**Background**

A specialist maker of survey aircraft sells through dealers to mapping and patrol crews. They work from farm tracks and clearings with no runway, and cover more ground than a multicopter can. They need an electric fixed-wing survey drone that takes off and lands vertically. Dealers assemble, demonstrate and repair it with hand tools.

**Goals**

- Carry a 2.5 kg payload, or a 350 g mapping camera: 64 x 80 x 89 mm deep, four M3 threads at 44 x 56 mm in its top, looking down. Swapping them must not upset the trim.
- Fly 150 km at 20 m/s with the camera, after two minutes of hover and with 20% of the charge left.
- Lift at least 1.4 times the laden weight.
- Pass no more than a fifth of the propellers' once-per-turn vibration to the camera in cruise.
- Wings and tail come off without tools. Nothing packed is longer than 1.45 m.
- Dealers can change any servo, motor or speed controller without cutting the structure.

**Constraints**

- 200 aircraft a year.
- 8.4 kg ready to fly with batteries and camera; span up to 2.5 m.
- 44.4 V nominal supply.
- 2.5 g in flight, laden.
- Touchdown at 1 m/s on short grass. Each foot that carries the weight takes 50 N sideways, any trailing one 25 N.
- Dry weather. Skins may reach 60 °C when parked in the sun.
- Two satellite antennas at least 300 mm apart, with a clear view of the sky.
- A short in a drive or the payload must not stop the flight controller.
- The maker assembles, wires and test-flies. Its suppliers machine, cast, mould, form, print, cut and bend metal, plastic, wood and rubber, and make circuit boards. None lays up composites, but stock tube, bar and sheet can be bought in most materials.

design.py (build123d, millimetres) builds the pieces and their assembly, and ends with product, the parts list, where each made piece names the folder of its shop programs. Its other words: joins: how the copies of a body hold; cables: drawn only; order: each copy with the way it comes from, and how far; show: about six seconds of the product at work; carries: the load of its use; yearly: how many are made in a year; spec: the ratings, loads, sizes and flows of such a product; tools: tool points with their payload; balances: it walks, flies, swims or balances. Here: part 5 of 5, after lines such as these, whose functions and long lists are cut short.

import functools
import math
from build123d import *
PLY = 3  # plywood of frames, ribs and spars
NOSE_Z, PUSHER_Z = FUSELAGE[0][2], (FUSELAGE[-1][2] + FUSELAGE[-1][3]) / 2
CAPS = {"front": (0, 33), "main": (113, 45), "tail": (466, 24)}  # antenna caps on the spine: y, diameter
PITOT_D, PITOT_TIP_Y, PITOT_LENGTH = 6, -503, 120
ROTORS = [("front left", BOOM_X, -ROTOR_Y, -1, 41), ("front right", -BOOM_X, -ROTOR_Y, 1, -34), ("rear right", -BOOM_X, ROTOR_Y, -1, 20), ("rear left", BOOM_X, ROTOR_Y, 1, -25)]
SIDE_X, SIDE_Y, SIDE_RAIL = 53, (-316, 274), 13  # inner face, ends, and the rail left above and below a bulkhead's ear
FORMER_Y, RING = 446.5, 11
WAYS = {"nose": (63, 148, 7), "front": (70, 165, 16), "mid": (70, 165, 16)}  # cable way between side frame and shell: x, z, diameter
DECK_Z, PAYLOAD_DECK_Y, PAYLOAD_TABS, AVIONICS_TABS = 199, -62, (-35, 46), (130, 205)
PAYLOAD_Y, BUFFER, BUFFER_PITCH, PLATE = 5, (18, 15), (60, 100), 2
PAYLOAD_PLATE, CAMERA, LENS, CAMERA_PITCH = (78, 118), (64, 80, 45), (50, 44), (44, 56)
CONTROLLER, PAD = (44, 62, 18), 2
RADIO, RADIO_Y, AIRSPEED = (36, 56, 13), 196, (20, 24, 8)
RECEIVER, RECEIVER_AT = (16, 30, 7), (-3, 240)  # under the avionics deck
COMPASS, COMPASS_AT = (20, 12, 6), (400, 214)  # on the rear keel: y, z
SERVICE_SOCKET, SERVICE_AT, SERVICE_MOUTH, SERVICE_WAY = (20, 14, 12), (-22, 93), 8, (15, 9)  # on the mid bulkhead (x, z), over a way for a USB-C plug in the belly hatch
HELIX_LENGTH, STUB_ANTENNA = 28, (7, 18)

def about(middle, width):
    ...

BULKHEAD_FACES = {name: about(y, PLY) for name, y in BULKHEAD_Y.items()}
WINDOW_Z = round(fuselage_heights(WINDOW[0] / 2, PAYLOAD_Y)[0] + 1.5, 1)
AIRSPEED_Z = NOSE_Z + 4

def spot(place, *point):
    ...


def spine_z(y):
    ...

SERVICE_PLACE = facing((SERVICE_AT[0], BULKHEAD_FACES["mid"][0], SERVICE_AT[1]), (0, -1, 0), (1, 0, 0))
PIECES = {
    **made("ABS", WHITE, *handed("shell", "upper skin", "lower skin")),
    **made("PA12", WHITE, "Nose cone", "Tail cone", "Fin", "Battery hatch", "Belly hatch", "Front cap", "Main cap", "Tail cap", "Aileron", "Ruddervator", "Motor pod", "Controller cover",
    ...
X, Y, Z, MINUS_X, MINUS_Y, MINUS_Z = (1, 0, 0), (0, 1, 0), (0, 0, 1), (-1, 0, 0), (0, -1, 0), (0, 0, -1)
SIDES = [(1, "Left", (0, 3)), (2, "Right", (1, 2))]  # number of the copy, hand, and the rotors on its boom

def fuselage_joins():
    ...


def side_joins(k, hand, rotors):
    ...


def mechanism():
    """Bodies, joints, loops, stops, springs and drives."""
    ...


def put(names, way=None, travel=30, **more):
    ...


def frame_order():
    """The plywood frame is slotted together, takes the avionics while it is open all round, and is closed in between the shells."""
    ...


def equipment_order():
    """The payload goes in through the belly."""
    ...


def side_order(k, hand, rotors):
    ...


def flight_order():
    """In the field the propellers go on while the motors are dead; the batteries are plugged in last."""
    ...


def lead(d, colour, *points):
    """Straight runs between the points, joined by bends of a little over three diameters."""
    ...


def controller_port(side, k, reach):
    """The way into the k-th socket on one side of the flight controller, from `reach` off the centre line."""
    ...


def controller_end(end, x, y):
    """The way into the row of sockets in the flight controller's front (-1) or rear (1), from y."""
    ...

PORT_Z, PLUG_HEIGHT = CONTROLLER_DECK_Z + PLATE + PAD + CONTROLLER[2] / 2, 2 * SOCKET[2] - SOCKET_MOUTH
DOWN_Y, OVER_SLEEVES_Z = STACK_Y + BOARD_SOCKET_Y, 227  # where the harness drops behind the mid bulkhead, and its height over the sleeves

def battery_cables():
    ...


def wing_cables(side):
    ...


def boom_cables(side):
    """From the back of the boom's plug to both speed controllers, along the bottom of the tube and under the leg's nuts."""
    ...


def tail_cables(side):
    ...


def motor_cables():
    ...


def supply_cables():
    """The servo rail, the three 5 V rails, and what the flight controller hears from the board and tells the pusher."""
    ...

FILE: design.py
def avionics_cables():
    top, radio, y = PORT_Z + CONTROLLER[2] / 2, about(RADIO_Y, RADIO[1]), CAPS["main"][0]
    leads = [lead(2.2, "grey", (2, y, spine_z(y) - 9), *controller_end(-1, 2, y))]
    y, z = CAPS["tail"][0], spine_z(CAPS["tail"][0]) - HELIX_LENGTH + 4
    leads.append(lead(2.2, "grey", (-5, y - 5.7, z), (-5, FORMER_Y - 25, z), *controller_end(1, -5, 280)))
    (y, z), x = COMPASS_AT, (PLY + COMPASS[2]) / 2
    leads.append(lead(2.2, "grey", (x, y - COMPASS[0] / 2, z), (x, y - 30, z), *controller_end(1, x, 280)))
    y, z = CAPS["front"][0], spine_z(CAPS["front"][0]) - STUB_ANTENNA[1] + 2
    leads.append(lead(1.8, "black", (0, y + STUB_ANTENNA[0] / 2, z), (0, 20, z), (-2, 60, OVER_SLEEVES_Z), (-2, 125, OVER_SLEEVES_Z), (-8, 150, 208), (-8, radio[0], 208)))
    leads.append(lead(2.6, "grey", (0, radio[0], DECK_Z + 6), (0, 152, DECK_Z + 6), (0, 152, top)))
    leads.append(lead(2, "grey", (-9, RECEIVER_AT[1], DECK_Z - PLY - RECEIVER[2]), *controller_end(1, -9, RECEIVER_AT[1])))
    (x, y, z), port = spot(SERVICE_PLACE, 0, SERVICE_SOCKET[1] / 2, SERVICE_MOUTH), controller_port(-1, 2, 49)
    leads.append(lead(3, "black", (x, y, z), (x, y, z + 20), (-49, 102, 152), (-49, port[0][1], 152), *port))
    y, (nose_x, nose_z, _), (way_x, way_z, _) = BULKHEAD_FACES["nose"][0] - AIRSPEED[2] / 2, WAYS["nose"], WAYS["mid"]
    leads.append(lead(2.2, "grey", (AIRSPEED[0] / 2, y, AIRSPEED_Z), (20, y, AIRSPEED_Z), (34, SIDE_Y[0] - 5, nose_z), (nose_x, SIDE_Y[0] - 5, nose_z), (nose_x, -280, nose_z),
                      (way_x, -110, way_z), (way_x, 110, way_z), *controller_port(1, 1, 64)))
    y = PAYLOAD_Y + CAMERA[1] / 2
    leads.append(lead(3, "grey", (-20, y, 160), (-20, y + 16, 160), (-32, 86, 172), (-46, 102, PORT_Z), *controller_port(-1, 1, 46)))
    pitot, sensor = PITOT_TIP_Y + PITOT_LENGTH + 6, BULKHEAD_FACES["nose"][0] - AIRSPEED[2] - 5
    return leads + [lead(3, "clear", (side * 1.6, pitot, NOSE_Z), (side * 1.6, pitot + 14, NOSE_Z), (side * 4, sensor - 14, AIRSPEED_Z), (side * 4, sensor, AIRSPEED_Z)) for side in (1, -1)]


def spin(lift, pusher):
    return {**{f"{corner} rotor": lift for corner, *_ in ROTORS}, "pusher": pusher}


def steer(aileron, left, right):
    return {"left aileron servo": aileron, "right aileron servo": -aileron, "left ruddervator servo": left, "right ruddervator servo": right}


product = {
    "name": "VTOL fixed-wing survey drone",
    "yearly": 200,
    "pieces": PIECES,
    **mechanism(),
    "joins": fuselage_joins() + [join for side in SIDES for join in side_joins(*side)],
    # Rails: 44.4 V from two 6S packs in series (AS150U, 10 AWG) through the power board's shunts; 30 A in hover, 41 A with the full payload,
    # 62 A in transition, and 130 A for seconds with all five drives at their peak torque. Each branch has a fuse of its own, so a short in a drive leaves the controls alive.
    # 6 V, 10 A from each of two regulators (3 A fuse each; 18 AWG to the servo rail), joined through their diodes, for the four servos alone, 8 A at most.
    # 5 V, 6 A from the avionics regulator (2 A fuse) to the flight controller's first input: 1.1 A with receiver, compass, satellite receivers and airspeed sensor.
    # 5 V, 6 A from the backup regulator (2 A fuse) to its second input and to the radio (1 A): 2.1 A if the first fails.
    # 5 V, 6 A from the payload regulator (2 A fuse) for the camera alone, 1.2 A. Radio and camera exchange only signals with the flight controller.
    # Lift motors: three 16 AWG phases from a 40 A controller under each pod, 26 A at most. Each side draws 21 A in laden hover and 52 A for seconds,
    # through a 60 A fuse, 12 AWG, the 70 A contacts of the wing plug and two XT90.
    # Pusher: three phases from the 60 A controller, fed through a 40 A fuse and 14 AWG; 26 A at most.
    # Controller signals and aileron servos (2 A): five cores to each wing plug. Ruddervator servos (2 A): three cores to each tail plug.
    # Inputs of the flight controller: current and voltage from the board, the compass in the tail, both satellite receivers, airspeed sensor, radio, receiver, camera, service socket.
    # The motors have no brakes or encoders; disarming stops the drives, and pulling a battery plug cuts them off.
    "cables": [*battery_cables(), *wing_cables(1), *wing_cables(-1), *boom_cables(1), *boom_cables(-1), *tail_cables(1), *tail_cables(-1), *motor_cables(), *supply_cables(), *avionics_cables()],
    "order": [*frame_order(), *equipment_order(), put(["Main joiner-1", "Rear joiner-1"], X, 600), *side_order(*SIDES[0]), *side_order(*SIDES[1]), *flight_order()],
    "show": [{"move": spin(1080, 0), "seconds": 1.5, "steady": True},
             {"move": {**spin(2160, 1080), **steer(0, 25, 25)}, "seconds": 1.5, "steady": True},  # transition
             {"move": {**spin(2160, 1800), **steer(20, -18, 18)}, "seconds": 1, "steady": True},  # a turn each way on the wing
             {"move": {**spin(2160, 2520), **steer(-20, 18, -18)}, "seconds": 1, "steady": True},
             {"move": {**spin(2880, 2880), **steer(0, 0, 0)}, "seconds": 1, "steady": True}],  # landing
    "balances": True,
    # The payload hangs from the plate in place of the mapping camera
    "tools": [{"on": "Payload plate-1", "at": (0, PAYLOAD_Y, WINDOW_Z + 50), "payload_kg": 2.5}],
    "carries": [{"on": ["Payload plate-1"], "newtons": 25}],
    "spec": {"grams": 8400, "size": [2250, None, None], "volts": 44.4},
}
